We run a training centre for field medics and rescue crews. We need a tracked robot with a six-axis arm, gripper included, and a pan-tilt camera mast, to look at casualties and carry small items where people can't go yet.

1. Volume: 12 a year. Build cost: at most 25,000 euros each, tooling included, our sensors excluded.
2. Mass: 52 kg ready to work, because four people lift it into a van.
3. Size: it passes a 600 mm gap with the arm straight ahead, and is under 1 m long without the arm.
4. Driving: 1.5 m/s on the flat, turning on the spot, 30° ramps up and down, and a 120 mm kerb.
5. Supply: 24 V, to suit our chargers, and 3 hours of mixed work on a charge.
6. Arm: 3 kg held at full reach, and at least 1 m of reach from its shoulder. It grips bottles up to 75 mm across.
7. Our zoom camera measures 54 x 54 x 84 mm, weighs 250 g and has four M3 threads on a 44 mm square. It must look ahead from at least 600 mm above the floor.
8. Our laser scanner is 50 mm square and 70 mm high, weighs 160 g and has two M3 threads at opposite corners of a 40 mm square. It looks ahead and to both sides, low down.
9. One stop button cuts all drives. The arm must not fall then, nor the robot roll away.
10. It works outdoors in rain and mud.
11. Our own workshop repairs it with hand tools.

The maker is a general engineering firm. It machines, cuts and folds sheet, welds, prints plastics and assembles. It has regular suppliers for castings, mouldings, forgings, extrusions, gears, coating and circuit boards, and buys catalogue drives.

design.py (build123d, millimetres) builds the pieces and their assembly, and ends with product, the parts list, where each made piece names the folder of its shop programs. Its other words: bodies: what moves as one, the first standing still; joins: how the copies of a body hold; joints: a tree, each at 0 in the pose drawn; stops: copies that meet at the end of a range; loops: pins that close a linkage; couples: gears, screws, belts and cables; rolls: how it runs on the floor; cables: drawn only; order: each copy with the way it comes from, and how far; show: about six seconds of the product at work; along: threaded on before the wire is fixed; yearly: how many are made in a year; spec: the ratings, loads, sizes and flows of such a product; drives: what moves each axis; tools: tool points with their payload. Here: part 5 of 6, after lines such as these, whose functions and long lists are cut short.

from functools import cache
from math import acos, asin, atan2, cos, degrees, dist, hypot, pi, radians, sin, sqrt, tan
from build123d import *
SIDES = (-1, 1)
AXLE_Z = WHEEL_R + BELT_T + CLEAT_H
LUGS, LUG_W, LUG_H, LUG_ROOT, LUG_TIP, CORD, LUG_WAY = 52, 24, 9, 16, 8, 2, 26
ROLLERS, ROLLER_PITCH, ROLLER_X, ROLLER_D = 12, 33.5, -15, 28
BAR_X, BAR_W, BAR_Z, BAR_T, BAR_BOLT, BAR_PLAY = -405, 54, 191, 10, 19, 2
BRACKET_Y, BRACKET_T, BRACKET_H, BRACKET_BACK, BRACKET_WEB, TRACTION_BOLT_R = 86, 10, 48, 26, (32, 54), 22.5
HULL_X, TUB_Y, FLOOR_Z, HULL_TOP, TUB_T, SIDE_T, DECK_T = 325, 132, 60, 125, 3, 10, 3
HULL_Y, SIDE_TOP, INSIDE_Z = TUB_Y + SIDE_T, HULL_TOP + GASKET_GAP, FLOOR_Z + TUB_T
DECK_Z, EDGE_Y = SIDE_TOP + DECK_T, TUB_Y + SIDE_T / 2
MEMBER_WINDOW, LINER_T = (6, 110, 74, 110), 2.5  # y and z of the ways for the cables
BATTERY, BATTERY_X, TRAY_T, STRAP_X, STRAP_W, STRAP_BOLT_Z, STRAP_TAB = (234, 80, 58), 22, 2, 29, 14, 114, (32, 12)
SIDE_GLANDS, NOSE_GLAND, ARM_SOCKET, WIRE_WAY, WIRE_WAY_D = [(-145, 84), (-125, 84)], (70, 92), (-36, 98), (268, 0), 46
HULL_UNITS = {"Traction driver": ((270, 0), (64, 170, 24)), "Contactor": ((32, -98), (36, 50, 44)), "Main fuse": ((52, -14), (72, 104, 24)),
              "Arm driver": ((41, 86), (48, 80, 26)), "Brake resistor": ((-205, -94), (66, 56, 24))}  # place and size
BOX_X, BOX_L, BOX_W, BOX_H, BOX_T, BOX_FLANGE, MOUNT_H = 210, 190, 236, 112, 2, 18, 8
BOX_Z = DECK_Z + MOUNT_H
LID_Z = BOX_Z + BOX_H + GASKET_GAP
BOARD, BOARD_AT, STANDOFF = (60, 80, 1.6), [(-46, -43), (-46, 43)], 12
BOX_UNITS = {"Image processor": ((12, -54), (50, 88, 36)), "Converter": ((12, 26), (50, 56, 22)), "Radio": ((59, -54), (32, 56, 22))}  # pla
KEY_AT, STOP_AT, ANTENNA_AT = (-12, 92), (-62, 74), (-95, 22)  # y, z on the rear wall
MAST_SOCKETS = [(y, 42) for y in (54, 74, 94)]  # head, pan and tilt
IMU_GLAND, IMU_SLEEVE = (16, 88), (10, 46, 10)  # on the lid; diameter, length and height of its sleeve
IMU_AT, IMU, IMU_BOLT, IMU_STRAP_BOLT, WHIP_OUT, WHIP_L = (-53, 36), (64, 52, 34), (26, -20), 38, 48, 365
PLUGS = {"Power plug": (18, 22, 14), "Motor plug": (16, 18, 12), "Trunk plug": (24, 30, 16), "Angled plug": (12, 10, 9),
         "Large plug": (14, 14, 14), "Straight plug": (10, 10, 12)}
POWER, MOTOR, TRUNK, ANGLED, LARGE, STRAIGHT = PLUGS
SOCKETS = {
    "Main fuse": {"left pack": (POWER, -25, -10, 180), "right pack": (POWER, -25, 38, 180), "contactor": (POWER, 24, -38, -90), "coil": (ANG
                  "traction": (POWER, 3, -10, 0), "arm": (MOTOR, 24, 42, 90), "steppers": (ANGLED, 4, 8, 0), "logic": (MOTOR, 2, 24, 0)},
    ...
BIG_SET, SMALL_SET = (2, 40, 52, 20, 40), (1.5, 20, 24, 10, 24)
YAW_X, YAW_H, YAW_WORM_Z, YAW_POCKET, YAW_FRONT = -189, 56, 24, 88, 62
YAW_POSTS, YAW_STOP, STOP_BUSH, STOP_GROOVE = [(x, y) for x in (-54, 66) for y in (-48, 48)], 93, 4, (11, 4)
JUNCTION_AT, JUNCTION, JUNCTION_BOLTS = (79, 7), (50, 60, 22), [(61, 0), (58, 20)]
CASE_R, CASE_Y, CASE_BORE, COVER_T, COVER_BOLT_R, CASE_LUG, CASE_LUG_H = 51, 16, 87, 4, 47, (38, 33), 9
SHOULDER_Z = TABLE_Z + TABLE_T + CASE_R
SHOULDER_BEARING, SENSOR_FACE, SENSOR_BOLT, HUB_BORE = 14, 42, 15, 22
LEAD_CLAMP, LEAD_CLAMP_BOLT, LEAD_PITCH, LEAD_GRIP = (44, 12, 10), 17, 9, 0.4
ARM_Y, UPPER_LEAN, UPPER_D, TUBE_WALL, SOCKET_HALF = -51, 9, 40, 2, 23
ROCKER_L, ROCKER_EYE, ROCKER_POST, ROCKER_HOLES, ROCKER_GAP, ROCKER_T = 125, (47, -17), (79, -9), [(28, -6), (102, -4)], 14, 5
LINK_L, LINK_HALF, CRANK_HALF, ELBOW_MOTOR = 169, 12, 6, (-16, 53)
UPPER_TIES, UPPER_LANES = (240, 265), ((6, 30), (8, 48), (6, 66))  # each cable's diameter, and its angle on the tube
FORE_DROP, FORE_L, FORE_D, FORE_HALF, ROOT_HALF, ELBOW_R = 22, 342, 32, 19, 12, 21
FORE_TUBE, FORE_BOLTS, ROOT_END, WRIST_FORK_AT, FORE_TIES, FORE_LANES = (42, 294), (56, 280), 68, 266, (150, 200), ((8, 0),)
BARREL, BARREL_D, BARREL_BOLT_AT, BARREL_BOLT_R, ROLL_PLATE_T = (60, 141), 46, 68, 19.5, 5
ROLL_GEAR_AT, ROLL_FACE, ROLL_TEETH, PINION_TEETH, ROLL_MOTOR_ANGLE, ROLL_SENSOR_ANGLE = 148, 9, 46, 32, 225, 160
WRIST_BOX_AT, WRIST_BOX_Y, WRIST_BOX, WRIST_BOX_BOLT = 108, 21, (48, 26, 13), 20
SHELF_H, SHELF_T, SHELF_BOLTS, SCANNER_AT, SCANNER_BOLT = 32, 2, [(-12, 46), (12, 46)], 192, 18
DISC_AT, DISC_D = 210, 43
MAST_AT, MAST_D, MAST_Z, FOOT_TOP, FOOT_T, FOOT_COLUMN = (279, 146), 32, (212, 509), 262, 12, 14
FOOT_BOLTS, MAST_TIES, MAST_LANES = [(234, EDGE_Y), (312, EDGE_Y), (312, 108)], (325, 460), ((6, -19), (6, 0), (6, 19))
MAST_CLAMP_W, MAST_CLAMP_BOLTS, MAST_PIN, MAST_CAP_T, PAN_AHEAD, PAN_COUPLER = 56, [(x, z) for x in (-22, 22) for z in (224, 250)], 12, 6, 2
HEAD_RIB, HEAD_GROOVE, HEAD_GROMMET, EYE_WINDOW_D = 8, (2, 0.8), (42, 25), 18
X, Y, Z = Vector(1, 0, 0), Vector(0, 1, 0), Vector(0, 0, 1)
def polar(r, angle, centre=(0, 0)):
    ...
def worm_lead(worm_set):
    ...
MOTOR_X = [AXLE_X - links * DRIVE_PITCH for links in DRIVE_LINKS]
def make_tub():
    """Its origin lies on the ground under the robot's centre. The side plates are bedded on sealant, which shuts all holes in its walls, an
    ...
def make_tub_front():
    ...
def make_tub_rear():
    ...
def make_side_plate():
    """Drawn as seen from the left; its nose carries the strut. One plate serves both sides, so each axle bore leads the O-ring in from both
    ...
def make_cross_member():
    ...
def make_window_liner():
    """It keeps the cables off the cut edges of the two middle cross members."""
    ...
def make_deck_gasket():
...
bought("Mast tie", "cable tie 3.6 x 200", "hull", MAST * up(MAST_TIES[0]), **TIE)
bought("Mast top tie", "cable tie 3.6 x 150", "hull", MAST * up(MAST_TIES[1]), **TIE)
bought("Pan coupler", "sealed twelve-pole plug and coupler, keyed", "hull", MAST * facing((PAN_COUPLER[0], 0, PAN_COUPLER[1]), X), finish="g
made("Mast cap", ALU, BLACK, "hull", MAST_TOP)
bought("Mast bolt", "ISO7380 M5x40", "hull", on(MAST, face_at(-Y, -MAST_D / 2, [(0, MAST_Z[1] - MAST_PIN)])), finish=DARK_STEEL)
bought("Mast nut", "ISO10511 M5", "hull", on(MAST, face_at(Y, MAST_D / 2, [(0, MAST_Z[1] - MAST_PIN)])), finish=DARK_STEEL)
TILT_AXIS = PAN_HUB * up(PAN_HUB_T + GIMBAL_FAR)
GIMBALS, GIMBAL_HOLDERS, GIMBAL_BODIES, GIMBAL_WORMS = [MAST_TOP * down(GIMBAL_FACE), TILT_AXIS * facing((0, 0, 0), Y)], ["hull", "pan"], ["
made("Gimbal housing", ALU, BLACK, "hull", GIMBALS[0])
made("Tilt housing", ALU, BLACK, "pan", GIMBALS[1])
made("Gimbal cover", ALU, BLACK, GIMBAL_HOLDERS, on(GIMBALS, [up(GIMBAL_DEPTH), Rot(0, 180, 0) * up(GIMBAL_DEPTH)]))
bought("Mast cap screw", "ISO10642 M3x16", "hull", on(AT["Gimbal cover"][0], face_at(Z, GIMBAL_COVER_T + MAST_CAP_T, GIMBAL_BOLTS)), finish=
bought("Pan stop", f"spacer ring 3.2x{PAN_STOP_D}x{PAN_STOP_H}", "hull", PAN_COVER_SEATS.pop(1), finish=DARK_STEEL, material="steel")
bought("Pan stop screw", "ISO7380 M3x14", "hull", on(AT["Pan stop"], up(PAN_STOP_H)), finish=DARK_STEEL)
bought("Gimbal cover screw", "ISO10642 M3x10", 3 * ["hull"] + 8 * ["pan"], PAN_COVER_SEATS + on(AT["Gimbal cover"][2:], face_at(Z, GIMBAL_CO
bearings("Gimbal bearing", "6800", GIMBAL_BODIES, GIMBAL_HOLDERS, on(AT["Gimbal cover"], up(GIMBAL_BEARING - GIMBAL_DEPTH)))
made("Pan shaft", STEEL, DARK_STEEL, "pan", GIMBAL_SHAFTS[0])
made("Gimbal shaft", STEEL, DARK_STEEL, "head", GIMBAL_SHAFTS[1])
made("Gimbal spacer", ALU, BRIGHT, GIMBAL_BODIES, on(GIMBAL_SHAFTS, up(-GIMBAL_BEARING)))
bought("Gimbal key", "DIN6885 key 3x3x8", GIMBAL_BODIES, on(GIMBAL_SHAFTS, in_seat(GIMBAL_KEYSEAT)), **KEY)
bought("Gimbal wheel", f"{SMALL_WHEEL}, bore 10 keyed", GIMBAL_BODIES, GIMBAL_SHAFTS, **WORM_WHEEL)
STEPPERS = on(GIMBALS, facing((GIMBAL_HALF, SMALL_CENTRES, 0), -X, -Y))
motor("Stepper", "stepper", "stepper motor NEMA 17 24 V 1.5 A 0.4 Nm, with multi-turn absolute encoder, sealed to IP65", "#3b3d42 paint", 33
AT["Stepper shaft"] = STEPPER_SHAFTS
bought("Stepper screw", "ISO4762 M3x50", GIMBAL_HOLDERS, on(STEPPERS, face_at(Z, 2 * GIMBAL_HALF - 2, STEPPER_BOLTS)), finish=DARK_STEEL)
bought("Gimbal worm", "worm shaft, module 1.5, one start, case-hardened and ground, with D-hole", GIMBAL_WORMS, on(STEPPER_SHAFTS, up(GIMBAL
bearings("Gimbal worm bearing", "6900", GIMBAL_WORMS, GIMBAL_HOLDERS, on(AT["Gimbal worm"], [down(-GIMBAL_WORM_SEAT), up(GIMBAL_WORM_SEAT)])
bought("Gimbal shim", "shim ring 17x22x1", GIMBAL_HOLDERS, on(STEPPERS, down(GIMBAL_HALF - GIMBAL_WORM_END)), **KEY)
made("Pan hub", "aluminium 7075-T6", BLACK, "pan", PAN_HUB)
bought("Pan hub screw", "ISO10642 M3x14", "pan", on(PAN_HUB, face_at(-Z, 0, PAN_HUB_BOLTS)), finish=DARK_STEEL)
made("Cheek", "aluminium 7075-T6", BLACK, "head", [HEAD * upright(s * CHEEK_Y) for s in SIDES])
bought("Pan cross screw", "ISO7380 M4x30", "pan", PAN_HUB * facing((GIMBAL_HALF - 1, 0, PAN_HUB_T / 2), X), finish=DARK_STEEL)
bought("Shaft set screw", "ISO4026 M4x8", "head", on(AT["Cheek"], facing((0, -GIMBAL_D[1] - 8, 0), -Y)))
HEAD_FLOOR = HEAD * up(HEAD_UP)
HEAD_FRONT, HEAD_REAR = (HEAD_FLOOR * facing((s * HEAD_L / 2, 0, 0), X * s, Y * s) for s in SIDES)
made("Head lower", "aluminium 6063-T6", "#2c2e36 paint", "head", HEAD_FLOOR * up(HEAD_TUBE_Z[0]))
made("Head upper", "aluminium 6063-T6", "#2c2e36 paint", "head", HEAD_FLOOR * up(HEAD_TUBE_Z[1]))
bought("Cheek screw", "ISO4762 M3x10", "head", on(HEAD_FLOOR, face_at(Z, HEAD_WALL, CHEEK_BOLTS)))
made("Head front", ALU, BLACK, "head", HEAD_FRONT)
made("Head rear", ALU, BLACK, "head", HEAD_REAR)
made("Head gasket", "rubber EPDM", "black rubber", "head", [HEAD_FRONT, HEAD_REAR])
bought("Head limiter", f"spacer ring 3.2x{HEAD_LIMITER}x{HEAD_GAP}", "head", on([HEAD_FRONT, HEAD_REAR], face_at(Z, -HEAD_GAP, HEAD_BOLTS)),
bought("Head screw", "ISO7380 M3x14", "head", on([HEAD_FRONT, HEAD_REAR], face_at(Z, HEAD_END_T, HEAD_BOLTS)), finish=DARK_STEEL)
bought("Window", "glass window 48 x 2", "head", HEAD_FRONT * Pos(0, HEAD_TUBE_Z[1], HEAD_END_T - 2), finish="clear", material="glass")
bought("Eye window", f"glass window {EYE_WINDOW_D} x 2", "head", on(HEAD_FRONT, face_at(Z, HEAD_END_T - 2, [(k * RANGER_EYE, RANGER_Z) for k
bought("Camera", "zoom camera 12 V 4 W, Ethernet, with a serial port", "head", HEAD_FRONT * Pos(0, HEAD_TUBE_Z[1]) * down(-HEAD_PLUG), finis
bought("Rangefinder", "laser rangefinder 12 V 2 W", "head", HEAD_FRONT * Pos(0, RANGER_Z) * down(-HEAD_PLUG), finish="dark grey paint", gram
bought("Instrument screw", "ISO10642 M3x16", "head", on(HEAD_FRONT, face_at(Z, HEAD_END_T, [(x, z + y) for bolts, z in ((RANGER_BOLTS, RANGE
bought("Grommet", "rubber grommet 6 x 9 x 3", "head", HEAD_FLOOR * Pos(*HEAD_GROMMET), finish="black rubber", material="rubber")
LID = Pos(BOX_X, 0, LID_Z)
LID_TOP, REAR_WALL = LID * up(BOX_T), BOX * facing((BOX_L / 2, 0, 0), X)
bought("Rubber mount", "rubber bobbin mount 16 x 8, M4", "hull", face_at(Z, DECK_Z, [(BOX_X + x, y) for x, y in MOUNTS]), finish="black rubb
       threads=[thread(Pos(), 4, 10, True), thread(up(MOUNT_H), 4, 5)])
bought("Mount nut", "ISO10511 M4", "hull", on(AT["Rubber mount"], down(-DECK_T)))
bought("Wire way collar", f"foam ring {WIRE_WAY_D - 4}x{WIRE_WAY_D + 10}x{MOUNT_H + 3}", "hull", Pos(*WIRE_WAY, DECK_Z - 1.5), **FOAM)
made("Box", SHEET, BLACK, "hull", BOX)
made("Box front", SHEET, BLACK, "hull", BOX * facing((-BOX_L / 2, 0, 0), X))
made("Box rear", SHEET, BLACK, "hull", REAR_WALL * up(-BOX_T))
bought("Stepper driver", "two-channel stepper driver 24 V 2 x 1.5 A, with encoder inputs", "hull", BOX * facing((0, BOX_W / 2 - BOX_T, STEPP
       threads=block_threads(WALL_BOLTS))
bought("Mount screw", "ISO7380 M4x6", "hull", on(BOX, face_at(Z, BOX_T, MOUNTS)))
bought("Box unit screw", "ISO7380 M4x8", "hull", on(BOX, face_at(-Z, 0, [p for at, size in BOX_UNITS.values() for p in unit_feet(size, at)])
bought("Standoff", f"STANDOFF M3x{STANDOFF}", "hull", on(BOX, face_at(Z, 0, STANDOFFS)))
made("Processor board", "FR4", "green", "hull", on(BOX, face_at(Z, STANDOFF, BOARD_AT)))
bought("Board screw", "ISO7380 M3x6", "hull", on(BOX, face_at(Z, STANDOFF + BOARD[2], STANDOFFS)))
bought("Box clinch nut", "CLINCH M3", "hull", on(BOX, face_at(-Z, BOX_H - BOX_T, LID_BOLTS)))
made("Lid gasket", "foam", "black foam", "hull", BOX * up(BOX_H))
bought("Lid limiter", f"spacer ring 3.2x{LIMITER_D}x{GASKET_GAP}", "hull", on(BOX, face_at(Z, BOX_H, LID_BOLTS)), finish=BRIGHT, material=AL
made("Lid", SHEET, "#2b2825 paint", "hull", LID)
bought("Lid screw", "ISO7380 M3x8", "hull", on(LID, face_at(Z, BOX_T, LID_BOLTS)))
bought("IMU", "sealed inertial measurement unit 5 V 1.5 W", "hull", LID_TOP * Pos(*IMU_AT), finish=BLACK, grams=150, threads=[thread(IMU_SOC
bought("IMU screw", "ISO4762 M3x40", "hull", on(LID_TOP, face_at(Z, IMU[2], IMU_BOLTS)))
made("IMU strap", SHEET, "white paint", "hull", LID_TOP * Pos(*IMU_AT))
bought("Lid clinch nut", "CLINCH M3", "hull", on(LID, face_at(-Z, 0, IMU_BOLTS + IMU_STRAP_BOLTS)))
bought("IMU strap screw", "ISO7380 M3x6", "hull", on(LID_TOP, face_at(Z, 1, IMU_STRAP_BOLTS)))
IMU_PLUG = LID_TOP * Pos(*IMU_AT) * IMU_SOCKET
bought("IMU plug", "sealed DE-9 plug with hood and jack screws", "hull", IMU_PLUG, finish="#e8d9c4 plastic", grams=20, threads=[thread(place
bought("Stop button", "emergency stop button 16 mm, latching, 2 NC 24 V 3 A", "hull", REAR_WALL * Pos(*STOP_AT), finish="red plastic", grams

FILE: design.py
bought("Key switch", "key switch 16 mm, 24 V 5 A", "hull", REAR_WALL * Pos(*KEY_AT), finish="nickel", grams=25, threads=[thread(Pos(), 16, 10, True)])
bought("Mast socket", "sealed round bulkhead socket M12, keyed", "hull", on(REAR_WALL, [Pos(*p) for p in MAST_SOCKETS]), finish="nickel", grams=12,
       threads=[thread(Pos(), 12, 8, True), thread(up(12.5), 12, 9.5, True, 1)])

bought("Mast plug", "sealed round angled plug M12, keyed", "hull", on(AT["Mast socket"], up(MAST_PLUG_AT) * Rot(0, 0, 90)), finish="black plastic", grams=15, threads=[thread(up(9), 12, 9, pitch=1)])
bought("IMU gland", "angled cable gland M12 with a long sleeve", "hull", LID_TOP * Pos(*IMU_GLAND), finish="nickel", grams=25, threads=[thread(Pos(), 12, 8, True)])
bought("Antenna", "whip antenna with angled bulkhead base", "hull", REAR_WALL * Pos(*ANTENNA_AT), finish=BLACK, grams=60, threads=[thread(Pos(), 12, 8, True)])
for name, m, places in (("Small locknut", 12, on(AT["Nose gland"], down(-TUB_T)) + on(AT["Antenna"] + AT["Mast socket"] + AT["IMU gland"], down(-BOX_T))),
                        ("Large locknut", 16, on(AT["Stop button"] + AT["Key switch"], down(-BOX_T)))):
    bought(name, f"locknut M{m}x1.5", "hull", places, finish="nickel", material="brass", threads=[thread(up(3.5), m, 3.5)])

# The plugs on the units
PLUGGED = {kind: [(unit, socket) for unit in SOCKETS for socket in SOCKETS[unit] if SOCKETS[unit][socket][0] == kind] for kind in PLUGS}
HOLDER = {unit: body for unit in SOCKETS for body, copies in BODIES.items() if f"{unit}-1" in copies}
for kind, what, grams in ((POWER, "two-pole plug 75 A", 12), (MOTOR, "power and signal plug 40 A", 7), (TRUNK, "55-pole plug 8 A", 20), (ANGLED, "small sealed angled plug 5 A", 2),
                          (LARGE, "sealed straight power and signal plug 12 A", 5), (STRAIGHT, "small sealed straight plug 6 A", 2)):
    bought(kind, f"{what}, keyed, with latches", [HOLDER[unit] for unit, _ in PLUGGED[kind]], [AT[unit][0] * socket_place(unit, socket) for unit, socket in PLUGGED[kind]],
           finish="black plastic", material="PA6", grams=grams)


# ---------------------------------------------------------------- how it holds together and moves

def place_of(copy):
    name, number = copy.rsplit("-", 1)
    return AT[name][int(number) - 1]


def heading(place, way=Z):
    """One of a place's own directions, in the product's frame."""
    return [round(v, 6) + 0 for v in (place * Pos(way)).position - place.position]


def spot(place):
    return [round(v, 4) for v in place.position]


def joined(how, pieces, seats_of):
    """Shares the pieces out evenly over their seats."""
    a, b = (every(*names) if isinstance(names, list) else every(names) for names in (pieces, seats_of))
    return [[copy, b[k * len(b) // len(a)], how] for k, copy in enumerate(a)]


# Seals, bushes and clinch fasteners are drawn at their nominal size, and their press is the catalogue's
# Each screw without a lock nut is set with thread locker, which isn't listed
JOINS = [*joined("weld", ["Tub front", "Tub rear", "Box front", "Box rear"], ["Tub", "Box"]), *joined("glue", "Side plate", "Tub"), *joined("glue", "Head upper", "Head lower"),
         *joined("press", "Arm wheel", ["Yaw spindle", "Shoulder shaft"]), *joined("press", "Axle seal", "Cartridge"), *joined("press", "Shoulder seal", "Seal cover"),
         *joined("press", "Long bush", ["Elbow fork", "Link", "Knuckle"]), *joined("press", "Crank bush", "Elbow crank"), *joined("press", "Crank pin", "Link"),
         *joined("press", "Finger dowel", "Finger"), *joined("press", "Guard clinch nut", "Guard"), *joined("press", ["Standoff", "Box clinch nut"], "Box"),
         *joined("press", "Lid clinch nut", "Lid"), *joined("press", "Idler bearing outer", "Idler"), *joined("press", "Elbow bearing outer", "Elbow fork"),
         *joined("press", "Roller bearing outer", "Roller"), *joined("press", "Outboard bearing outer", "Bearing plate"), *joined("press", "Roll bearing outer", "Barrel"),
         *joined("press", [("Worm bearing inner", 2, 4)], "Arm worm"), *joined("press", [("Gimbal worm bearing inner", 1, 3)], "Gimbal worm"),
         *joined("press", "Shoulder bearing inner", "Shoulder shaft"), *joined("press", "Gimbal bearing inner", ["Pan shaft", "Gimbal shaft"]),
         *joined("glue", "Wire way collar", "Rear deck"), *joined("glue", "Slewing ring collar", "Front deck"),
         *joined("glue", ["Shoulder hub", "Elbow fork"], "Upper tube"), *joined("glue", ["Elbow crank", "Wrist fork"], "Fore tube"), *joined("glue", "Battery pad", "Battery"),
         *joined("tie", ["Upper tube tie", "Fore tube tie", "Mast tie", "Mast top tie"], ["Upper tube", "Fore tube", "Mast tube"]),
         *joined("snap", "Grommet", "Head lower"), *joined("snap", "Window liner", [("Cross member", 2)]),
         *joined("glue", "Sensor magnet", ["Yaw spindle", "Shoulder shaft"]), *joined("glue", "Finger pad", "Finger"), *joined("glue", ["Window", "Eye window"], "Head front"),
         *joined("glue", "Roll bearing inner", "Roll spindle"), *joined("glue", "Slip ring", "Knuckle"), *joined("press", "Slip ring rotor", "Roll spindle"),
         *joined("snap", "Link pin clip", "Link pin"), *joined("snap", "Eye pin clip", "Eye pin"), *joined("snap", "Spindle circlip", "Roll spindle"),
         *joined("snap", list(PLUGS), [unit for kind in PLUGS for unit, _ in PLUGGED[kind]]),
         *joined("clamp", "Shoulder hub", "Shoulder shaft"), *joined("clamp", "Trunnion cap", "Upper tube"), *joined("clamp", ["Mast foot", "Mast clamp"], "Mast tube")]


def hinge(body, holder, place, way=None, name=None, **words):
    return {"name": name or body, "type": "hinge", "on": holder, "moves": body, "at": spot(place), "axis": list(way) if way else heading(place), **words}


def stroke(name, frame, limits):
    return {"name": f"{name} stroke", "type": "slide", "on": f"{name} actuator", "moves": f"{name} rod", "at": spot(frame), "axis": heading(frame, X), "range": limits}


# The shoulder's range is that in which the arm stays off nose bar and deck. Within it the controller keeps the arm off scanner, box and belts, by the absolute sensors of all axes.
JOINTS = [*(hinge(body, "hull", place, Y) for body, place in zip(WHEELS + IDLERS + MOTOR_SHAFTS + ROLLER_BODIES, AXLES + IDLER_HUBS + TRACTION + ROLLER_PLACES)),
          hinge("turret", "hull", SLEW, name="yaw", range=[-YAW_STOP, YAW_STOP]), hinge("upper arm", "turret", CASE, Y, "shoulder", range=[-88, 51]),
          *(hinge(*row) for row in zip(WORM_BODIES + ARM_MOTORS, 2 * WORM_HOLDERS, WORMS + ARM_MOTOR_PLACES)),
          hinge("forearm", "upper arm", FORE, name="elbow", range=[-26, 124]), hinge("rocker", "upper arm", ROCKER, Y), hinge("link", "rocker", ROCKER * Pos(ROCKER_L, 0), Y),
          hinge("elbow actuator", "upper arm", ELBOW_ACTUATOR, Y), stroke("elbow", ELBOW_ACTUATOR, ELBOW_STROKE),
          hinge("wrist", "forearm", HAND, name="wrist pitch", range=[-56, 54]), hinge("wrist actuator", "forearm", WRIST_ACTUATOR), stroke("wrist", WRIST_ACTUATOR, WRIST_STROKE),
          hinge("hand", "wrist", ROLL_PLATE, name="wrist roll"), *(hinge(body, "wrist", place) for body, place in zip(PINIONS, ROLL_SHAFTS)),
          hinge("left finger", "hand", FINGERS[0], name="gripper", range=[-0.2, 28]), hinge("right finger", "hand", FINGERS[1]), hinge("grip worm", "hand", DISC),
          hinge("pan", "hull", GIMBALS[0], Z, range=[-PAN_STOP, PAN_STOP]), hinge("head", "pan", GIMBALS[1], name="tilt", range=[-38, 40]),
          *(hinge(*row) for row in zip(GIMBAL_WORMS, GIMBAL_HOLDERS, STEPPERS))]
STOPS = [{"joint": joint, "at": s * end, "between": pair} for s in SIDES
         for joint, end, pair in (("yaw", YAW_STOP, ["Turntable-1", "Yaw stop screw-1"]), ("pan", PAN_STOP, ["Pan hub-1", "Pan stop-1"]))]
LOOPS = [{"between": pair, "at": spot(place), "axis": list(Y)} for pair, place in ((["link", "forearm"], LINK), (["elbow rod", "rocker"], ELBOW_EYE), (["wrist rod", "wrist"], WRIST_EYE))]


def couple(follows, drive, follower, driver, **words):
    return {"follows": follows, "drive": drive, "between": [follower, driver], **words}


COUPLES = [couple("yaw worm", "yaw", "Arm worm-1", "Arm wheel-1", ratio=-BIG_SET[1]), couple("shoulder worm", "shoulder", "Arm worm-2", "Arm wheel-2", ratio=-BIG_SET[1]),
           couple("grip worm", "gripper", "Small worm-1", "Finger wheel-1", ratio=-SMALL_SET[1]), couple("right finger", "grip worm", "Finger wheel-2", "Small worm-1", ratio=-1 / SMALL_SET[1]),
           couple("pan worm", "pan", "Gimbal worm-1", "Gimbal wheel-1", ratio=SMALL_SET[1]), couple("tilt worm", "tilt", "Gimbal worm-2", "Gimbal wheel-2", ratio=-SMALL_SET[1])]
for k, side in enumerate(("left", "right")):
    rear, belt = f"Wheel half-{4 * k + 4}", f"Belt-{k + 1}"
    COUPLES += [couple(MOTOR_SHAFTS[k], REAR_WHEELS[k], f"Motor sprocket-{k + 1}", f"Axle sprocket-{k + 1}", belt=f"{side.title()} chain-1"),
                couple(FRONT_WHEELS[k], REAR_WHEELS[k], f"Wheel half-{4 * k + 2}", rear, belt=belt), couple(IDLERS[k], REAR_WHEELS[k], f"Idler-{k + 1}", f"Track sprocket-{k + 1}", belt=belt),
                couple(ARM_MOTORS[k], WORM_BODIES[k], f"Arm sprocket-{k + 3}", f"Arm sprocket-{k + 1}", belt=f"Arm chain-{k + 1}"),
                couple(PINIONS[k], "wrist roll", f"Roll pinion-{k + 1}", "Roll gear-1", ratio=-ROLL_TEETH / PINION_TEETH),
                *(couple(body, REAR_WHEELS[k], f"Roller-{n + 1}", rear, belt=belt) for n, body in enumerate(ROLLER_BODIES) if body.startswith(side))]


def drive(joint, unit, number, rated, peak, speed, moving=None, **words):
    return {"joint": joint, "by": [f"{unit}-{number}", f"{moving or unit + ' shaft'}-{number}"], "rated": rated, "peak": peak, "speed": speed, **words}


# Tracks, yaw and shoulder have spring brakes. The small worms and the actuator screws lock themselves, and the roll's gearhead holds by its ratio; the driver limits the yaw to its rating.
DRIVES = [*(drive(wheel, "Traction motor", k + 1, 17, 30, 1290, brake=True) for k, wheel in enumerate(REAR_WHEELS)),
          drive("yaw", "Arm motor", 1, 30, 45, 18, brake=True), drive("shoulder", "Arm motor", 2, 85, 130, 18, brake=True),
          drive("elbow", "Elbow actuator", 1, 40, 50, 24, "Elbow rod"), drive("wrist pitch", "Wrist actuator", 1, 17, 19, 30, "Wrist rod"),
          drive("wrist roll", "Roll motor", 1, 5, 8, 72), drive("gripper", "Grip motor", 1, 10, 14, 8), drive("pan", "Stepper", 1, 2, 3, 60), drive("tilt", "Stepper", 2, 2, 3, 45)]


# ---------------------------------------------------------------- cables

def run(body, frame, *corners, sweep=30):
    """A cable's way over one body, rounded at its corners. These are measured in the frame, unless they are vectors."""
    points = [p if isinstance(p, Vector) else (frame * Pos(*p)).position for p in corners]
    legs = [b - a for a, b in zip(points, points[1:])]
    room = [leg.length / (2 if 0 < k < len(legs) - 1 else 1) for k, leg in enumerate(legs)]
    marks = [(points[0], legs[0])]
    for k in range(1, len(legs)):
        t = min(sweep, room[k - 1], room[k])
        marks += [(points[k] - legs[k - 1].normalized() * t, legs[k - 1]), (points[k] + legs[k].normalized() * t, legs[k])]
    marks.append((points[-1], legs[-1]))
    marks = marks[:1] + [b for a, b in zip(marks, marks[1:]) if (b[0] - a[0]).length > 1]
    return [[body, [round(v, 1) for v in p], [round(v, 3) for v in way.normalized()]] for p, way in marks]


def cable(d, *runs, finish="black rubber"):
    return {"d": d, "finish": finish, "through": [mark for marks in runs for mark in marks]}


def in_hull(*corners, **words):
    return run("hull", Pos(), *corners, **words)


def lead(unit, socket, out, aside=0):
    """Where a lead leaves its plug, and a point so far out."""
    kind = SOCKETS[unit][socket][0]
    length, _, height = PLUGS[kind]
    start, way = (Vector(0, aside, height), Z) if kind in (LARGE, STRAIGHT) else (Vector(length / 2, aside, height / 2), X)
    return [(AT[unit][0] * socket_place(unit, socket) * Pos(start + way * k)).position for k in (0, out)]


def into(*plug):
    return lead(*plug)[::-1]


BOARD_PLUGS = {"J1": (22, 24), "J2": (22, 6), "J3": (22, -14), "J4": (-22, 20), "J5": (-22, 2), "J6": (-22, -16)}  # supply, CAN, then four ports
LOOM_X, LOOM_Z, WINDOW_Z, DIP_Z, CORE = WIRE_WAY[0] + 6, SIDE_TOP - 5.5, MEMBER_WINDOW[3] - 6, INSIDE_Z + 9, 4.5
FUSES, PROCESSOR = "Main fuse", "Image processor"


def rising(plug, top):
    """A lead that leaves a socket of a unit, or of the left (0) or right (1) board, and rises to that height in the box."""
    unit, socket = plug
    start = lead(unit, socket, 1)[0] if unit in SOCKETS else (AT["Processor board"][unit] * Pos(*BOARD_PLUGS[socket], BOARD[2] + 6)).position
    return [start, Vector(start.X, start.Y, BOX_Z + top)]


def jumper(d, start, end, top):
    return cable(d, in_hull(*rising(start, top), *rising(end, top)[::-1]))


def to_wall(d, start, at, depth, *between):
    """From a plug in the box to a fitting in its rear wall."""
    return cable(d, run("hull", BOX, *start, *between, (BOX_L / 2 - depth, *at)))


def from_box(d, plug, top, y, *corners):
    """Down through the wire way, and forward over the traction motors."""
    return cable(d, in_hull(*rising(plug, top), (LOOM_X, y, BOX_Z + top), (LOOM_X, y, LOOM_Z), *corners, sweep=max(3 * d, 20)))


def pole(k):
    return "red rubber" if k > 0 else "black rubber"


def battery_leads(s, k):
    """One pole of a pack: to the plug on the rail, and from there through its gland to the distribution unit."""
    (x, z), front, y = SIDE_GLANDS[k > 0], BATTERY_X - BATTERY[0] / 2, s * (172 + k * CORE)
    inner, lane_x, (end, _) = s * (106 + 4 * k), -31 + 4 * k, lead(FUSES, ("left pack", "right pack")[s > 0], 1, -k * s * CORE)
    return [cable(5.5, in_hull((front, y, 112), (x, y, 112), (x, y, 148), (x, s * 230, 148), (x, s * 230, 110)), finish=pole(k)),
            cable(5.5, in_hull((x, s * 222, 98), (x, s * 202, 98), (x, s * 184, z), (x, inner, z), (-84, inner, DIP_Z), (lane_x, inner, DIP_Z), (lane_x, s * 66, DIP_Z + 12), (lane_x, end.Y, end.Z), end,
                               sweep=17), finish=pole(k))]


def motor_lead(s, d, socket, along, aside=0):
    """From a traction motor to its driver; those of the right motor pass over the left one."""
    x, y = MOTOR_X[s > 0] + OUTLET_X, s * (BRACKET_Y + along) - aside
    over = [(x + 3 * d, y, AXLE_Z), (x + 3 * d + 2, y, LOOM_Z), (228, y, LOOM_Z)] if s > 0 else [(x + 12, y, AXLE_Z)]
    return cable(d, in_hull((x, y, AXLE_Z), *over, *into("Traction driver", f"{('left', 'right')[s > 0]} {socket}", 22, aside)))


def on_upper(k, y):
    across, back = lane(UPPER_D, UPPER_LANES[k])
    return back, y, -across


def up_the_arm(k, socket, *corners):
    """From the turret's junction forward into the lead clamp, then in a bow over the shoulder case, which is the shoulder's slack, and along the upper arm."""
    start, (x, z), out = lead("Turret junction", socket, 1)[0], in_lead_clamp(k), k - 1
    return (run("turret", LEADS, start, start + Z * (32 + 7 * out), (x, 3 * out - 38, 9), (x, -LEAD_CLAMP[1] / 2, z))[:-1],
            run("turret", LEADS, (x, -LEAD_CLAMP[1] / 2, z), (x, LEAD_CLAMP[1] / 2, z)),
            run("turret", LEADS, (x, LEAD_CLAMP[1] / 2, z), (x, 34, z), (x - 12, 56, -68), (x + 36, 110 - 8 * out, -68), (x + 54 - 4 * out, 110 - 11 * out, 22 + 5 * out), sweep=34)[1:-1],
            run("upper arm", UPPER, on_upper(k, UPPER_TIES[0] - 6), *corners))


def up_the_mast(k, top):
    x, y = polar((MAST_D + MAST_LANES[k][0]) / 2, MAST_LANES[k][1], MAST_AT)
    start = AT["Mast plug"][k] * Pos(MAST_PLUG_LEAD[0], 0, MAST_PLUG_LEAD[1])
    return start.position, start.position + Z * 22, (x, y, MAST_TIES[0] - 26), (x, y, top)


TURRET, SHELL_REAR, FORE_LANE = Pos(YAW_X, 0, 0), ARM_SOCKET[0] + SHELL / 2, -lane(FORE_D, FORE_LANES[0])[0]
TRUNK_BEND, TRUNK_OUT, TRUNK_LOOP, TAIL = 50, 30, (106, -78, DECK_Z + 7), Pos(0, 0, MOTORS["arm"][0][0])  # the loop's radius, its straight ends and its far corner
TRUNK_START = [(AT["Arm plug"][0] * Pos(ARM_PLUG_LEAD[0] + out, 0, ARM_PLUG_LEAD[1])).position for out in (0, TRUNK_OUT)]
TRUNK_END = [Vector(0, *TRUNK_LOOP[1:]), *((TABLE * Pos(JUNCTION_AT[0] + JUNCTION[0] / 2 + out, 26, 19)).position for out in (TRUNK_OUT, 0))]
CABLES = [
    # Power: packs, the contactor and its coil, traction driver, motors and brake resistor, arm driver and yaw motor
    *(wire for s in SIDES for k in SIDES for wire in battery_leads(s, k)),
    *(cable(7, in_hull(*lead(FUSES, "contactor", 37 + k * CORE, k * CORE), (50, -98 - k * CORE, 94)), finish=pole(1)) for k in SIDES), cable(4, in_hull(*lead(FUSES, "coil", 19))),
    *(cable(7, in_hull(*lead(FUSES, "traction", 15, k * CORE), (90, k * CORE - 24, LOOM_Z), (228, k * CORE - 24, LOOM_Z), *into("Traction driver", "supply", 18, -k * CORE), sweep=18), finish=pole(k))
      for k in SIDES),
    *(motor_lead(s, 4.2, "phases", OUTLET_PHASES, k * 5) for s in SIDES for k in (-1, 0, 1)), *(motor_lead(s, 5, "signals", OUTLET_SIGNALS) for s in SIDES),
    cable(8, in_hull(*lead("Traction driver", "resistor", 18), (228, -74, LOOM_Z), (130, -74, LOOM_Z), (70, -64, LOOM_Z), (28, -64, WINDOW_Z - 2), (-22, -64, WINDOW_Z - 2), (-58, -76, LOOM_Z),
                     (-104, -90, LOOM_Z), (-140, -90, 75), (AT["Brake resistor"][0] * Pos(UNIT_SIZES["Brake resistor"][0] / 2, 4, 12)).position)),
    *(cable(4, in_hull(*lead(FUSES, "arm", 34 + 2.1 * k, -2.1 * k), lead("Arm driver", "supply", 1, 2.1 * k)[0]), finish=pole(k)) for k in SIDES),
    cable(7, in_hull(*lead("Arm driver", "yaw motor", 38.8), (-18.8, 26, 83), (-18.8, -111, 87), (ARM_MOTOR_PLACES[0] * TAIL * up(-21)).position, (ARM_MOTOR_PLACES[0] * TAIL).position)),
    cable(12, in_hull(lead("Arm driver", "trunk", 1)[0], (SHELL_REAR, ARM_SOCKET[1], DECK_Z + SHELL_LOW))),
    # Through the wire way: logic and stepper supplies, CAN, yaw sensor, nose scanner and wrist scanner
    from_box(8, ("Converter", "supply"), 76, 0, (190, 0, LOOM_Z), (140, 10, LOOM_Z), (94, 10, LOOM_Z), *into(FUSES, "logic", 17)),
    from_box(6, ("Stepper driver", "supply"), 84, -8, (190, -8, LOOM_Z), (140, -6, LOOM_Z), (94, -6, LOOM_Z), *into(FUSES, "steppers", 18)),
    jumper(4, (0, "J2"), ("Traction driver", "bus in"), 96),
    cable(4, in_hull(*lead("Traction driver", "bus out", 20), (228, 28, LOOM_Z), (170, 53, LOOM_Z), (96, 53, LOOM_Z), *into("Arm driver", "bus", 14))),
    from_box(3, (0, "J4"), 80, -14, (90, -14, LOOM_Z), (50, -14, WINDOW_Z), (-26, -14, WINDOW_Z), (-50, -20, LOOM_Z), (-116, -76, LOOM_Z), (-274, -76, 116), (-274, -40, 71), (-274, 0, 71),
             (YAW_X - 12, 0, 71)),
    from_box(5, (PROCESSOR, "nose"), 104, 8, (220, 8, LOOM_Z), (150, 39, LOOM_Z), (90, 39, LOOM_Z), (50, 39, WINDOW_Z), (-24, 39, WINDOW_Z), (-52, 39, LOOM_Z), (-112, 72, LOOM_Z), (-230, 72, 116),
             (-270, *NOSE_GLAND), (-385, *NOSE_GLAND), (-385, 50, 140), (-350, 0, 170), (-350, 0, 216), (BAR_X + 25, 0, 216)),
    from_box(6, (PROCESSOR, "wrist"), 102, 14.5, (222, 14.5, LOOM_Z), (152, 46, LOOM_Z), (90, 46, LOOM_Z), (50, 46, WINDOW_Z), (ARM_SOCKET[0], 46, WINDOW_Z),
             (ARM_SOCKET[0], ARM_SOCKET[1] - SHELL / 2, DECK_Z + SHELL_HIGH)),
    # In the box
    jumper(3, ("Converter", "left board"), (0, "J1"), 46), jumper(3, ("Converter", "right board"), (1, "J1"), 84), jumper(3, ("Converter", "processor"), (PROCESSOR, "supply"), 92),
    jumper(3, ("Converter", "radio"), ("Radio", "supply"), 48), jumper(3, (PROCESSOR, "serial"), (0, "J3"), 84), jumper(5, (PROCESSOR, "radio"), ("Radio", "network"), 68),
    jumper(3, (0, "J5"), (1, "J3"), 94), jumper(3, (1, "J2"), ("Stepper driver", "bus"), 88),
    to_wall(3, rising(("Converter", "key"), KEY_AT[1]), KEY_AT, 22, (56, *KEY_AT)), to_wall(3, rising(("Converter", "stop"), STOP_AT[1]), STOP_AT, 30, (48, *STOP_AT)),
    to_wall(3, rising(("Radio", "antenna"), 48), ANTENNA_AT, 8, (68, ANTENNA_AT[0], 48), (72, *ANTENNA_AT)),
    to_wall(6, rising((PROCESSOR, "head"), 106), MAST_SOCKETS[0], 12, (40, MAST_SOCKETS[0][0], 106), (60, *MAST_SOCKETS[0])),
    *(to_wall(6, lead("Stepper driver", axis, 14), at, 12, (BOX_L / 2 - 26, *at)) for axis, at in zip(("pan", "tilt"), MAST_SOCKETS[1:])),
    cable(5, run("hull", BOX, *rising((1, "J5"), 84), (*IMU_GLAND, 84), (*IMU_GLAND, LID_Z + BOX_T - BOX_Z - 8))),
    cable(5, run("hull", LID_TOP, (IMU_GLAND[0] + IMU_SLEEVE[1], IMU_GLAND[1], IMU_SLEEVE[2]), (BOX_L / 2 + 14, IMU_GLAND[1], IMU_SLEEVE[2]), (BOX_L / 2 + 14, IMU_AT[1], IMU_SLEEVE[2]),
                 (IMU_PLUG * up(70)).position, (IMU_PLUG * up(42)).position)),
    # Head, pan and tilt; the bow of the first and the loop of the last are the pan's slack
    cable(6, in_hull(*up_the_mast(0, 350), (364, 164, 420), (374, 172, 520), sweep=36), run("pan", TILT_AXIS, (120, 26, -70), (120, 26, -20)),
          run("head", HEAD_FLOOR, (84, HEAD_GROMMET[1], -26), (*HEAD_GROMMET, -24), (*HEAD_GROMMET, 14), *into("Camera", "network", 12))),
    cable(6, in_hull(*up_the_mast(1, PAN_COUPLER[1]), (385, MAST_AT[1], PAN_COUPLER[1]), *((STEPPERS[0] * up(z)).position for z in (-106, -58)))),
    cable(6, in_hull(*up_the_mast(2, 512), (296, 192, 512), (294, 192, 465), (256, 192, 465), (256, 192, 520)), run("pan", TILT_AXIS, (8, 46, -70), (42, 42, -24), (42, 20.5, -24))),
    cable(3, run("head", HEAD_FLOOR, *lead("Camera", "serial", 8), (37.5, 9, 38), *into("Rangefinder", "serial", 16))),
    # The arm trunk lies in a loop on the deck, which is the yaw's slack: from stop to stop it bends on 3.5 diameters or more
    cable(12, in_hull(*TRUNK_START, (TRUNK_LOOP[0], TRUNK_START[1].Y, TRUNK_LOOP[2]), TRUNK_LOOP, *TRUNK_END[:2], sweep=TRUNK_BEND)[:-1], run("turret", TURRET, *TRUNK_END)[1:]),
    cable(7, run("turret", TURRET, *lead("Turret junction", "motor", 30), (50, 54, 208), (10, 54, 226), (-112, 54, 226), (-112, 92.2, 244), (ARM_MOTOR_PLACES[1] * TAIL).position)),
    cable(3, run("turret", TURRET, *lead("Turret junction", "sensor", 14), (64, 70, SHOULDER_Z), (30, 96, SHOULDER_Z), (0, 96, SHOULDER_Z), (0, CASE_Y + SENSOR_FACE + 26, SHOULDER_Z))),
    cable(6, *up_the_arm(2, "elbow", on_upper(2, 294), (38, 294, 26), (56, 240, 50)), run("elbow actuator", ELBOW_ACTUATOR, (112, *ELBOW_MOTOR), (88, *ELBOW_MOTOR))),
    cable(6, *up_the_arm(0, "wrist", on_upper(0, 278), (4, 296, -28), (-24, 322, -29), (-34, 396, -30)), run("forearm", FORE, (14, 10, 36), (8, 78, 30), (28, 77, 10)),
          run("wrist actuator", WRIST_ACTUATOR, (3, 34, 0), (11, 34, 0))),
    cable(8, *up_the_arm(1, "hand", on_upper(1, 280), (14, 308, -30), (10, 346, -32), (2, 396, -32)),
          run("forearm", FORE, (-20, 10, 33), (-2, 52, 24), (36, 54, -26), (104, 0, FORE_LANE), (232, 0, FORE_LANE), (268, 14, -28), (320, 10, -29)),
          run("wrist", AXIAL, (29, 12, 10), (24, 28.5, 42), (6, 28.5, 66), (6, 28.5, WRIST_BOX_AT - WRIST_BOX[0] / 2))),
    # On the wrist
    cable(4, run("wrist", AXIAL, *lead("Wrist junction", "motor", 18), (-38, 10, 52), (-30, -4, 30), (*ROLL_UNITS[0], 32), (*ROLL_UNITS[0], BARREL[1] + MOTORS["roll"][0][0]))),
    cable(3, run("wrist", AXIAL, *lead("Wrist junction", "sensor", 32), (-46, 36, 86), (*ROLL_UNITS[1], 86), (*ROLL_UNITS[1], BARREL[1] + MOTORS["roll sensor"][0][0]))),
    cable(3, run("wrist", AXIAL, *lead("Wrist junction", "slip ring", 20), (0, 38.5, 43), (0, 0, 43), (0, 0, SLIP_RING_AT - 20), sweep=14)),
    cable(3, run("hand", AXIAL, (0, 0, SLIP_RING_AT + 12), (0, 0, DISC_AT + MOTORS["grip"][0][0]))),
    cable(4, run("wrist", AXIAL, *lead("Wrist junction", "scanner", 13), (0, 108, 135), (0, 108, 166), (0, SHELF_H + SHELF_T + 46, 166)))]


# ---------------------------------------------------------------- order of assembly

def put(*names, way=Z, travel=60, frame=None, **words):
    """Brings copies in from that direction of their own places, or of a frame; those that come the same way share a step."""
    steps = {}
    for copy in every(*names):
        steps.setdefault(tuple(heading(frame or place_of(copy), way)), []).append(copy)
    return [{"put": copies, "from": list(source), "travel": travel, **words} for source, copies in steps.items()]


def each(*names, **words):
    return [step for name in names for step in put(name, **words)]


def ring_pair(name, *numbers, **words):
    return put(*((f"{name} {ring}", *numbers) if numbers else f"{name} {ring}" for ring in ("inner", "outer")), **words)


def bench(name, steps, place, way=Z, travel=100, **words):
    """Builds a group aside, and brings it in from that direction of a place."""
    return [{"group": name, "steps": steps}, {"put": [f"@{name}"], "from": heading(place, way), "travel": travel, **words}]


def put_inside_box(*names, first=12):
    """Down through the opening of the box, across, and onto the wall."""
    steps = []
    for copy in every(*names):
        off = Vector(heading(place_of(copy))) * first
        across = BOX.position - place_of(copy).position - off
        steps.append({"put": [copy], "path": [list(off), [across.X, across.Y, 0], [0, 0, BOX_H + 20]]})
    return steps


def wound(*names, how="wound"):
    return [{"put": [copy], "in_place": how} for copy in every(*names)]


def numbers(first, count):
    return range(first * count + 1, first * count + count + 1)


def plugs_of(*units):
    return [(kind, k + 1) for kind in PLUGS for k, (unit, _) in enumerate(PLUGGED[kind]) if unit in units]


def plug_in(*units, travel=12):
    return put(*plugs_of(*units), travel=travel)


def axle_unit(k):
    shaft = (("Front axle", "Rear axle")[k % 2], k // 2 + 1)
    return bench(f"{WHEELS[k]} cartridge", [*put(("Cartridge", k + 1)), *wound(("Cartridge O-ring", k + 1), how="opened"), *ring_pair("Axle bearing", 2 * k + 2), *put(("Ring spacer", 2 * k + 1), way=-Z),
                                            *ring_pair("Axle bearing", 2 * k + 1, way=-Z), *put(("Axle seal", k + 1)), *put(shaft, travel=100)], AXLES[k])


def track(k):
    """Belt and idler go on together, before the outer wheel halves; then the rollers are lifted in over the lugs."""
    out = Y * SIDES[k]
    idler = [*put(("Idler", k + 1)), *ring_pair("Idler bearing", 2 * k + 1, way=-Z), *ring_pair("Idler bearing", 2 * k + 2), *wound(("Belt", k + 1))]
    rollers = [step for n in numbers(k, 2 * ROLLERS) for step in bench(ROLLER_BODIES[n - 1], [*put(("Roller", n)), *ring_pair("Roller bearing", n, travel=20)], ROLLER_PLACES[n - 1], travel=20)]
    bogie = [*put(("Roller beam", k + 1)), *rollers, *put(("Roller axle", *numbers(k, 2 * ROLLERS)), travel=30), *put(("Post", *numbers(k, 2)), way=Y),
             *each(("Beam screw", *numbers(k, 2)), ("Tray", k + 1), ("Tray screw", *numbers(k, 2)))]
    return [*bench(f"track {k + 1}", idler, IDLER_HUBS[k], travel=130), {"group": f"bogie {k + 1}", "steps": bogie}, {"put": [f"@bogie {k + 1}"], "path": [[6, 0, LUG_H + 1], list(out * 130)]},
            *put(("Post screw", *numbers(k, 2))), *put(("Outrigger", *numbers(k, 2)), way=out, frame=Pos(), travel=130)]


def traction_unit(k):
    plate = [*put(("Bearing plate", k + 1)), *ring_pair("Outboard bearing", k + 1, way=-Z)]
    return bench(f"{MOTOR_SHAFTS[k]} unit", [*put(("Motor bracket", k + 1)), *put(("Traction motor", k + 1), ("Traction motor shaft", k + 1), way=-Z),
                                            *each(("Traction motor screw", *numbers(k, 4)), ("Motor sprocket", k + 1)), *put(("Motor sprocket screw", k + 1), travel=12),
                                            *bench(f"bearing plate {k + 1}", plate, OUTBOARD[k]), *put(("Web screw", k + 1))], Pos())


def bracket_screws(k):
    """Washers and screws come down beside the motors, and then go in along their holes."""
    inward, aside, above = -Y * SIDES[k], [6, 0, 0], [0, 0, 80]
    return [{"put": every(("Bracket washer", *numbers(k, 2))), "path": [list(inward * 4), aside, above]}, {"put": every(("Bracket washer", k + 5)), "path": [list(inward * 4), above]},
            {"put": every(("Bracket screw", *numbers(k, 2))), "path": [list(inward * 62), aside, above]}]


def worm_unit(k):
    """The worm, with its rear bearing pressed on, is screwed in past its wheel."""
    worm = [*put(("Arm worm", k + 1)), *ring_pair("Worm bearing", 2 * k + 2)]
    return [*bench(WORM_BODIES[k], worm, WORMS[k], travel=115, lead=worm_lead(BIG_SET), at=spot(WORMS[k])), *ring_pair("Worm bearing", 2 * k + 1),
            *each(("Worm shim", k + 1), ("Worm cap", k + 1), ("Worm cap screw", *numbers(k, 4)))]


def motor_unit(k):
    plate = [*put(("Motor plate", k + 1)), *put(("Arm motor", k + 1), ("Arm motor shaft", k + 1), way=-Z), *put(("Arm motor screw", *numbers(k, 4)))]
    return [*bench(f"{ARM_MOTORS[k]} unit", plate, PLATES[k], travel=170), *put(("Motor plate screw", *numbers(k, 4))),
            *put(("Worm key", k + 1), way=X, travel=12), *each(("Arm sprocket", k + 1, k + 3)), *each(("Arm sprocket screw", k + 1, k + 3), travel=12), *wound(("Arm chain", k + 1))]


def wheel_on_shaft(k, shaft, *more):
    steps = [*put(shaft), *put(("Arm wheel key", k + 1), way=X), *put(("Arm wheel", k + 1), way=-Z), *put(("Sensor magnet", k + 1), way=-Z), *more]
    return bench(f"{shaft.lower()} with wheel", steps, AT[shaft][0], travel=80)


def gimbal(k, housing, shaft):
    wheel = [*put(shaft), *put(("Gimbal key", k + 1), way=X), *each(("Gimbal wheel", k + 1), ("Gimbal spacer", k + 1), way=-Z), *ring_pair("Gimbal bearing", *numbers(k, 2))]
    worm = [*put(("Gimbal worm", k + 1)), *ring_pair("Gimbal worm bearing", 2 * k + 1)]
    return [*put(housing), *ring_pair("Gimbal worm bearing", 2 * k + 2, way=-Z), *put(("Gimbal cover", 2 * k + 2)), *bench(f"{GIMBAL_BODIES[k]} shaft", wheel, GIMBALS[k], travel=70),
            *put(("Gimbal cover", 2 * k + 1)), *bench(GIMBAL_WORMS[k], worm, STEPPERS[k], -Z, 50, lead=worm_lead(SMALL_SET), at=spot(STEPPERS[k])), *put(("Gimbal shim", k + 1)),
            *put(("Stepper", k + 1), ("Stepper shaft", k + 1), way=-Z), *put(("Stepper screw", *numbers(k, 4)))]


def finger(k):
    steps = [*put(("Finger", k + 1)), *put(("Finger wheel", k + 1), way=X * (-1, 1)[k]), *each(("Finger dowel", k + 1)), *put(("Finger pad", k + 1))]
    return bench(FINGER_BODIES[k], steps, FINGERS[k], Y, 60)


CARRIER_STEPS = [
    *put("Tub"), *put("Tub front", way=-Z), *each("Tub rear", "Handle", "Handle screw"), *each(("Cross member", 1, 2), ("Cross member", 3, 4), way=Y, travel=80), *wound("Window liner", how="opened"),
    *each("Nose gland", ("Small locknut", 1)), *put("Left chain guide", "Right chain guide", travel=80), *each("Chain guide screw", "Chain guide nut"),
    *put(("Side plate", 1)), *put(("Side plate", 2), way=-Z), *each("Member screw", "Battery gland"),
    *(step for k in range(4) for step in axle_unit(k)), *put("Cartridge screw"), *put(("Ring spacer", 2, 4, 6, 8), way=-Z), *put("Sprocket key", way=X, travel=12), *put("Axle sprocket", way=-Z),
    *each(("Cap", *numbers(2, 4)), ("Axle screw", *numbers(1, 4))), *put("Wheel key", way=X), *each(("Wheel half", 1, 3, 5, 7), "Front spacer", "Track sprocket", "Rear spacer", travel=120),
    *(step for k in range(2) for step in bench(f"jack {k + 1}", each(("Jack block", k + 1), ("Jack nut", k + 1), ("Jack screw", k + 1)), JACKS[k])), *put("Jack block screw"),
    *put(("Strut", 1), way=-Z), *put(("Strut", 2)), *each("Strut washer", "Strut screw"),
    *bench("nose bar", each("Nose bar", "Nose scanner", "Nose scanner screw"), BAR), *each("Nose bar washer", "Nose bar screw", "Idler pin", ("Cap", 13, 14), ("Idler screw", 1, 2)),
    *track(0), *track(1), *each("Outrigger screw", "Idler washer", ("Idler screw", 3, 4)), *each(("Wheel half", 2, 4, 6, 8), ("Cap", *numbers(1, 4)), ("Axle screw", *numbers(0, 4)), travel=120),
    *traction_unit(0), *traction_unit(1), *bracket_screws(0), *bracket_screws(1), *put("Bearing plate screw"), *wound("Left chain", "Right chain"),
    *put(*HULL_UNITS, travel=80), *put("Hull unit screw"), *plug_in(*HULL_UNITS),
    *bench("yaw drive", [*each("Yaw housing", "Yaw sensor", "Yaw sensor screw"), *wheel_on_shaft(0, "Yaw spindle"), *put("Slewing ring outer", "Slewing ring inner"),
                         *each("Slewing ring screw", "Yaw stop bush", "Yaw stop screw"), *worm_unit(0), *motor_unit(0)], YAW), *each("Yaw housing screw", "Deck gasket", "Deck limiter"),
    *bench("front deck", [*put("Front deck"), *each("Arm socket", "Slewing ring collar", way=-Z), *put("Arm socket nut")], Pos(), travel=50),
    *bench("rear deck", each("Rear deck", "Rubber mount", "Mount nut"), Pos(), travel=30), *put("Deck screw"),
    *(step for k, s in enumerate(SIDES) for step in ({"group": f"pack {k + 1}", "steps": each(("Battery", k + 1), ("Battery pad", k + 1))}, {"put": [f"@pack {k + 1}"], "path": [[0, 0, 20], list(Y * s * 130)]})),
    *(step for k, s in enumerate(SIDES) for step in bench(f"rail {k + 1}", each(("Rail", k + 1), ("Battery plug", k + 1), ("Plug screw", *numbers(k, 2))), Pos(), Y * s)),
    *each("Rail screw", ("Cap", *numbers(0, 4)), "Post cap screw"),
    *(step for k, s in enumerate(SIDES) for step in bench(f"guard {k + 1}", each(("Guard", k + 1), ("Guard clinch nut", k + 1)), Pos(), Y * s)), *put("Guard screw"),
    *(step for k, s in enumerate(SIDES) for step in put(("Battery strap", k + 1), way=Vector(0, 1, 0.1).normalized(), travel=140)), *put("Strap screw", travel=25), *put("Strap side screw")]

GRIPPER_STEPS = [
    *put("Roll spindle"), *put("Grip coupler", way=-Z), *bench("grip motor", [*put("Motor disc"), *put("Grip motor", "Grip motor shaft", way=-Z), *put("Grip motor screw")], DISC),
    *bench("palm", [*put("Palm"), *put("Small worm", way=X), *put("Thrust washer", way=X)], DISC), *put("Palm screw", travel=40),
    *finger(0), *finger(1), *put(("Link pin", 5, 6)), *put(("Link pin clip", 5, 6), way=-X, travel=12),
    *put("Roll gear key", way=X), *each("Roll gear", "Roll spacer", way=-Z, travel=90)]
WRIST_STEPS = [
    *put("Barrel"), *ring_pair("Roll bearing"), *each("Roll plate", "Roll plate screw"), *put("Roll motor", "Roll motor shaft", way=-Z), *put("Roll sensor", "Roll sensor shaft", way=-Z),
    *each("Roll unit screw", "Scanner shelf", "Shelf screw", "Wrist scanner", "Wrist scanner screw", "Wrist junction", "Wrist junction screw"),
    *bench("gripper", GRIPPER_STEPS, AXIAL, travel=170), *put("Spindle circlip", way=-Z),
    *({"put": [f"Roll pinion-{k + 1}"], "path": [heading(AXIAL, Z * 18), heading(AXIAL, Vector(polar(60, a)))]} for k, a in enumerate(ROLL_ANGLES)), *put("Pinion screw", travel=12)]
UPPER_ARM_STEPS = [
    *each("Shoulder hub", "Upper tube"),
    *bench("elbow actuator", [*put("Elbow actuator", "Elbow rod"), {"put": ["Trunnion cap-1"], "path": [heading(UPPER, Z * 8), heading(UPPER, -X * 100)]}, *each("Trunnion clamp", "Clamp screw")], UPPER, Y, 340),
    *bench("elbow fork", [*put("Elbow fork"), *put(("Long bush", 1))], UPPER, Y), *each("Upper tube bolt", "Upper tube nut", "Clamp bolt", "Clamp nut", travel=70)]
SHOULDER_STEPS = [
    *each("Shoulder case", "Sensor cover", ("Cover screw", *numbers(1, 6))), *wheel_on_shaft(1, "Shoulder shaft", *ring_pair("Shoulder bearing", travel=90)),
    *bench("seal cover", each("Seal cover", "Shoulder seal"), COVERS[0]), *each(("Cover screw", *numbers(0, 6)), "Shoulder sensor", "Shoulder sensor screw"), *worm_unit(1), *motor_unit(1),
    *each("Chain cover", "Chain cover screw", "Lead guide", "Lead guide screw", "Lead clamp", "Lead clamp screw")]
ARM_STEPS = [
    *each("Turntable", "Turntable screw", "Turret junction", "Junction screw", "Arm plug"), *bench("shoulder drive", SHOULDER_STEPS, Pos()),
    *put("Case screw", travel=25), *put("Hub key", way=X), *bench("upper arm", UPPER_ARM_STEPS, UPPER), *each("Hub cap", "Hub screw", "Hub clamp screw"),
    *bench("forearm", [*each("Elbow crank", "Crank bush", "Fore tube"), *put("Wrist fork", way=X), *each("Fore tube bolt", "Fore tube nut")], UPPER, Y),
    *put("Elbow shim"), *ring_pair("Elbow bearing"), *each("Elbow pin", "Elbow washer", "Elbow screw"),
    *bench("link", [*put("Link"), *put(("Long bush", 2))], LINK, X), *put("Crank pin"),
    *put(("Rocker plate", 1), way=-Z), *each("Rocker post", ("Rocker plate", 2), "Rocker screw"), *put("Eye spacer", way=(X - Y).normalized(), frame=ROCKER, travel=90),
    *put(("Link pin", 1, 2, 3)), *put(("Link pin clip", 1, 2, 3), way=-X, travel=12),
    *bench("knuckle", [*put("Knuckle"), *put(("Long bush", 3)), *put("Slip ring", "Slip ring rotor")], HAND, X), *put(("Link pin", 4)), *put(("Link pin clip", 4), way=-X, travel=12),
    *put("Wrist actuator", "Wrist rod", way=Y), *put("Eye pin"), *put("Eye pin clip", way=-X, travel=12),
    *bench("wrist", WRIST_STEPS, AXIAL), *put("Barrel screw", travel=15), *plug_in("Turret junction", "Wrist junction"), *wound("Upper tube tie", "Fore tube tie", how="tied")]
BOX_STEPS = [
    *each("Mast foot", "Foot screw", "Wire way collar"),
    *bench("box", [*put("Box"), *put("Box front", way=-Z), *put("Box rear"), *put("Standoff", way=-Z), *put_inside_box("Box clinch nut"), *each("Mast socket", "Antenna"),
                   *put_inside_box(("Small locknut", *range(2, 6))), {"put": ["Stepper driver-1"], "path": [[0, 0, STANDOFF], [0, -BOX_FLANGE - 10, 0], [0, 0, BOX_H]]}, *put(*BOX_UNITS, travel=120),
                   *put("Box unit screw"), *plug_in(*BOX_UNITS, travel=BOX_H), *each("Stop button", "Key switch"), *put_inside_box("Large locknut", first=35)], BOX),
    *each("Mount screw", "Processor board", "Board screw", travel=120), *({"put": [plug], "path": [[0, -18, 0], [0, 0, BOX_H]]} for plug in every(*plugs_of("Stepper driver"))),
    *each("Lid gasket", "Lid limiter"),
    *bench("lid", [*put("Lid"), *each("Lid clinch nut", "IMU", "IMU screw", "IMU strap", "IMU strap screw", "IMU plug", "IMU gland", ("Small locknut", 6))], LID), *put("Lid screw")]
MAST_STEPS = [
    *put("Mast tube"), *put("Mast clamp", way=Y), *put("Mast clamp screw"),
    *bench("pan unit", [*gimbal(0, "Gimbal housing", "Pan shaft"), *each(("Gimbal cover screw", 1, 2, 3), "Pan stop", "Pan stop screw"), *put("Mast cap", way=-Z), *put("Mast cap screw")], MAST),
    *each("Mast bolt", "Mast nut"),
    *bench("tilt unit", [*gimbal(1, "Tilt housing", "Gimbal shaft"), *put(("Gimbal cover screw", *range(4, 12))), *put("Pan hub", way=-Z), *put("Pan hub screw")], MAST), *put("Pan cross screw"),
    *put(("Cheek", 1)), *put(("Cheek", 2), way=-Z), *put("Shaft set screw", travel=15), *put("Head lower"), *put("Grommet", way=-Z), *each("Cheek screw", "Head upper"),
    *bench("head front", [*put("Head front"), *each(("Head gasket", 1), ("Head limiter", *numbers(0, 6)), way=-Z), *put("Camera", "Rangefinder"), *each("Instrument screw", "Window", "Eye window")], HEAD_FRONT),
    *plug_in("Camera", "Rangefinder"), *each(("Head gasket", 2), ("Head limiter", *numbers(1, 6)), "Head rear", "Head screw", "Mast plug", "Pan coupler"), *wound("Mast tie", "Mast top tie", how="tied")]

SHOW = [{"move": {"roll": 300, "pan": 40, "tilt": -15}, "seconds": 1.2},
        {"move": {"yaw": 25, "shoulder": -42, "elbow": 30, "wrist pitch": -10, "gripper": 25, "pan": 15, "tilt": -28}, "seconds": 1.6},
        {"move": {"wrist roll": 90, "gripper": 4}, "seconds": 0.8},
        {"move": {"yaw": -55, "shoulder": -25, "elbow": 55, "wrist pitch": -45, "pan": -50, "tilt": 10}, "seconds": 1.6},
        {"move": {"roll": 0, "yaw": 0, "shoulder": 0, "elbow": 0, "wrist pitch": 0, "wrist roll": 0, "gripper": 0, "pan": 0, "tilt": 0}, "seconds": 1.3}]

def stock(name):
    """The standard part that a piece's listing names."""
    return standard(PIECES[name]["bought"], name.split()[-1] if PIECES[name]["bought"].startswith("BEARING") else None)


if __name__ == "__main__":
    assembly = Compound(children=[
        *[at * make_tub() for at in AT["Tub"]],  # Tub
        *[at * make_tub_front() for at in AT["Tub front"]],  # Tub front
        *[at * make_tub_rear() for at in AT["Tub rear"]],  # Tub rear
        *[at * make_side_plate() for at in AT["Side plate"]],  # Side plate
        *[at * make_cross_member() for at in AT["Cross member"]],  # Cross member
        *[at * stock("Member screw") for at in AT["Member screw"]],  # Member screw
        *[at * make_window_liner() for at in AT["Window liner"]],  # Window liner
        *[at * make_deck_gasket() for at in AT["Deck gasket"]],  # Deck gasket
        *[at * stock("Deck limiter") for at in AT["Deck limiter"]],  # Deck limiter
        *[at * make_front_deck() for at in AT["Front deck"]],  # Front deck
        *[at * make_rear_deck() for at in AT["Rear deck"]],  # Rear deck
        *[at * stock("Deck screw") for at in AT["Deck screw"]],  # Deck screw
        *[at * make_handle() for at in AT["Handle"]],  # Handle
        *[at * stock("Handle screw") for at in AT["Handle screw"]],  # Handle screw
        *[at * make_unit("Traction driver") for at in AT["Traction driver"]],  # Traction driver
        *[at * make_unit("Contactor") for at in AT["Contactor"]],  # Contactor
        *[at * make_unit("Main fuse") for at in AT["Main fuse"]],  # Main fuse
        *[at * make_unit("Arm driver") for at in AT["Arm driver"]],  # Arm driver
        *[at * make_unit("Brake resistor") for at in AT["Brake resistor"]],  # Brake resistor
        *[at * make_unit("Image processor") for at in AT["Image processor"]],  # Image processor
        *[at * make_unit("Converter") for at in AT["Converter"]],  # Converter
        *[at * make_unit("Radio") for at in AT["Radio"]],  # Radio
        *[at * stock("Hull unit screw") for at in AT["Hull unit screw"]],  # Hull unit screw
        *[at * make_gland(12, 15) for at in AT["Battery gland"]],  # Battery gland
        *[at * stock("Nose gland") for at in AT["Nose gland"]],  # Nose gland
        *[at * make_arm_socket() for at in AT["Arm socket"]],  # Arm socket
        *[at * stock("Arm socket nut") for at in AT["Arm socket nut"]],  # Arm socket nut
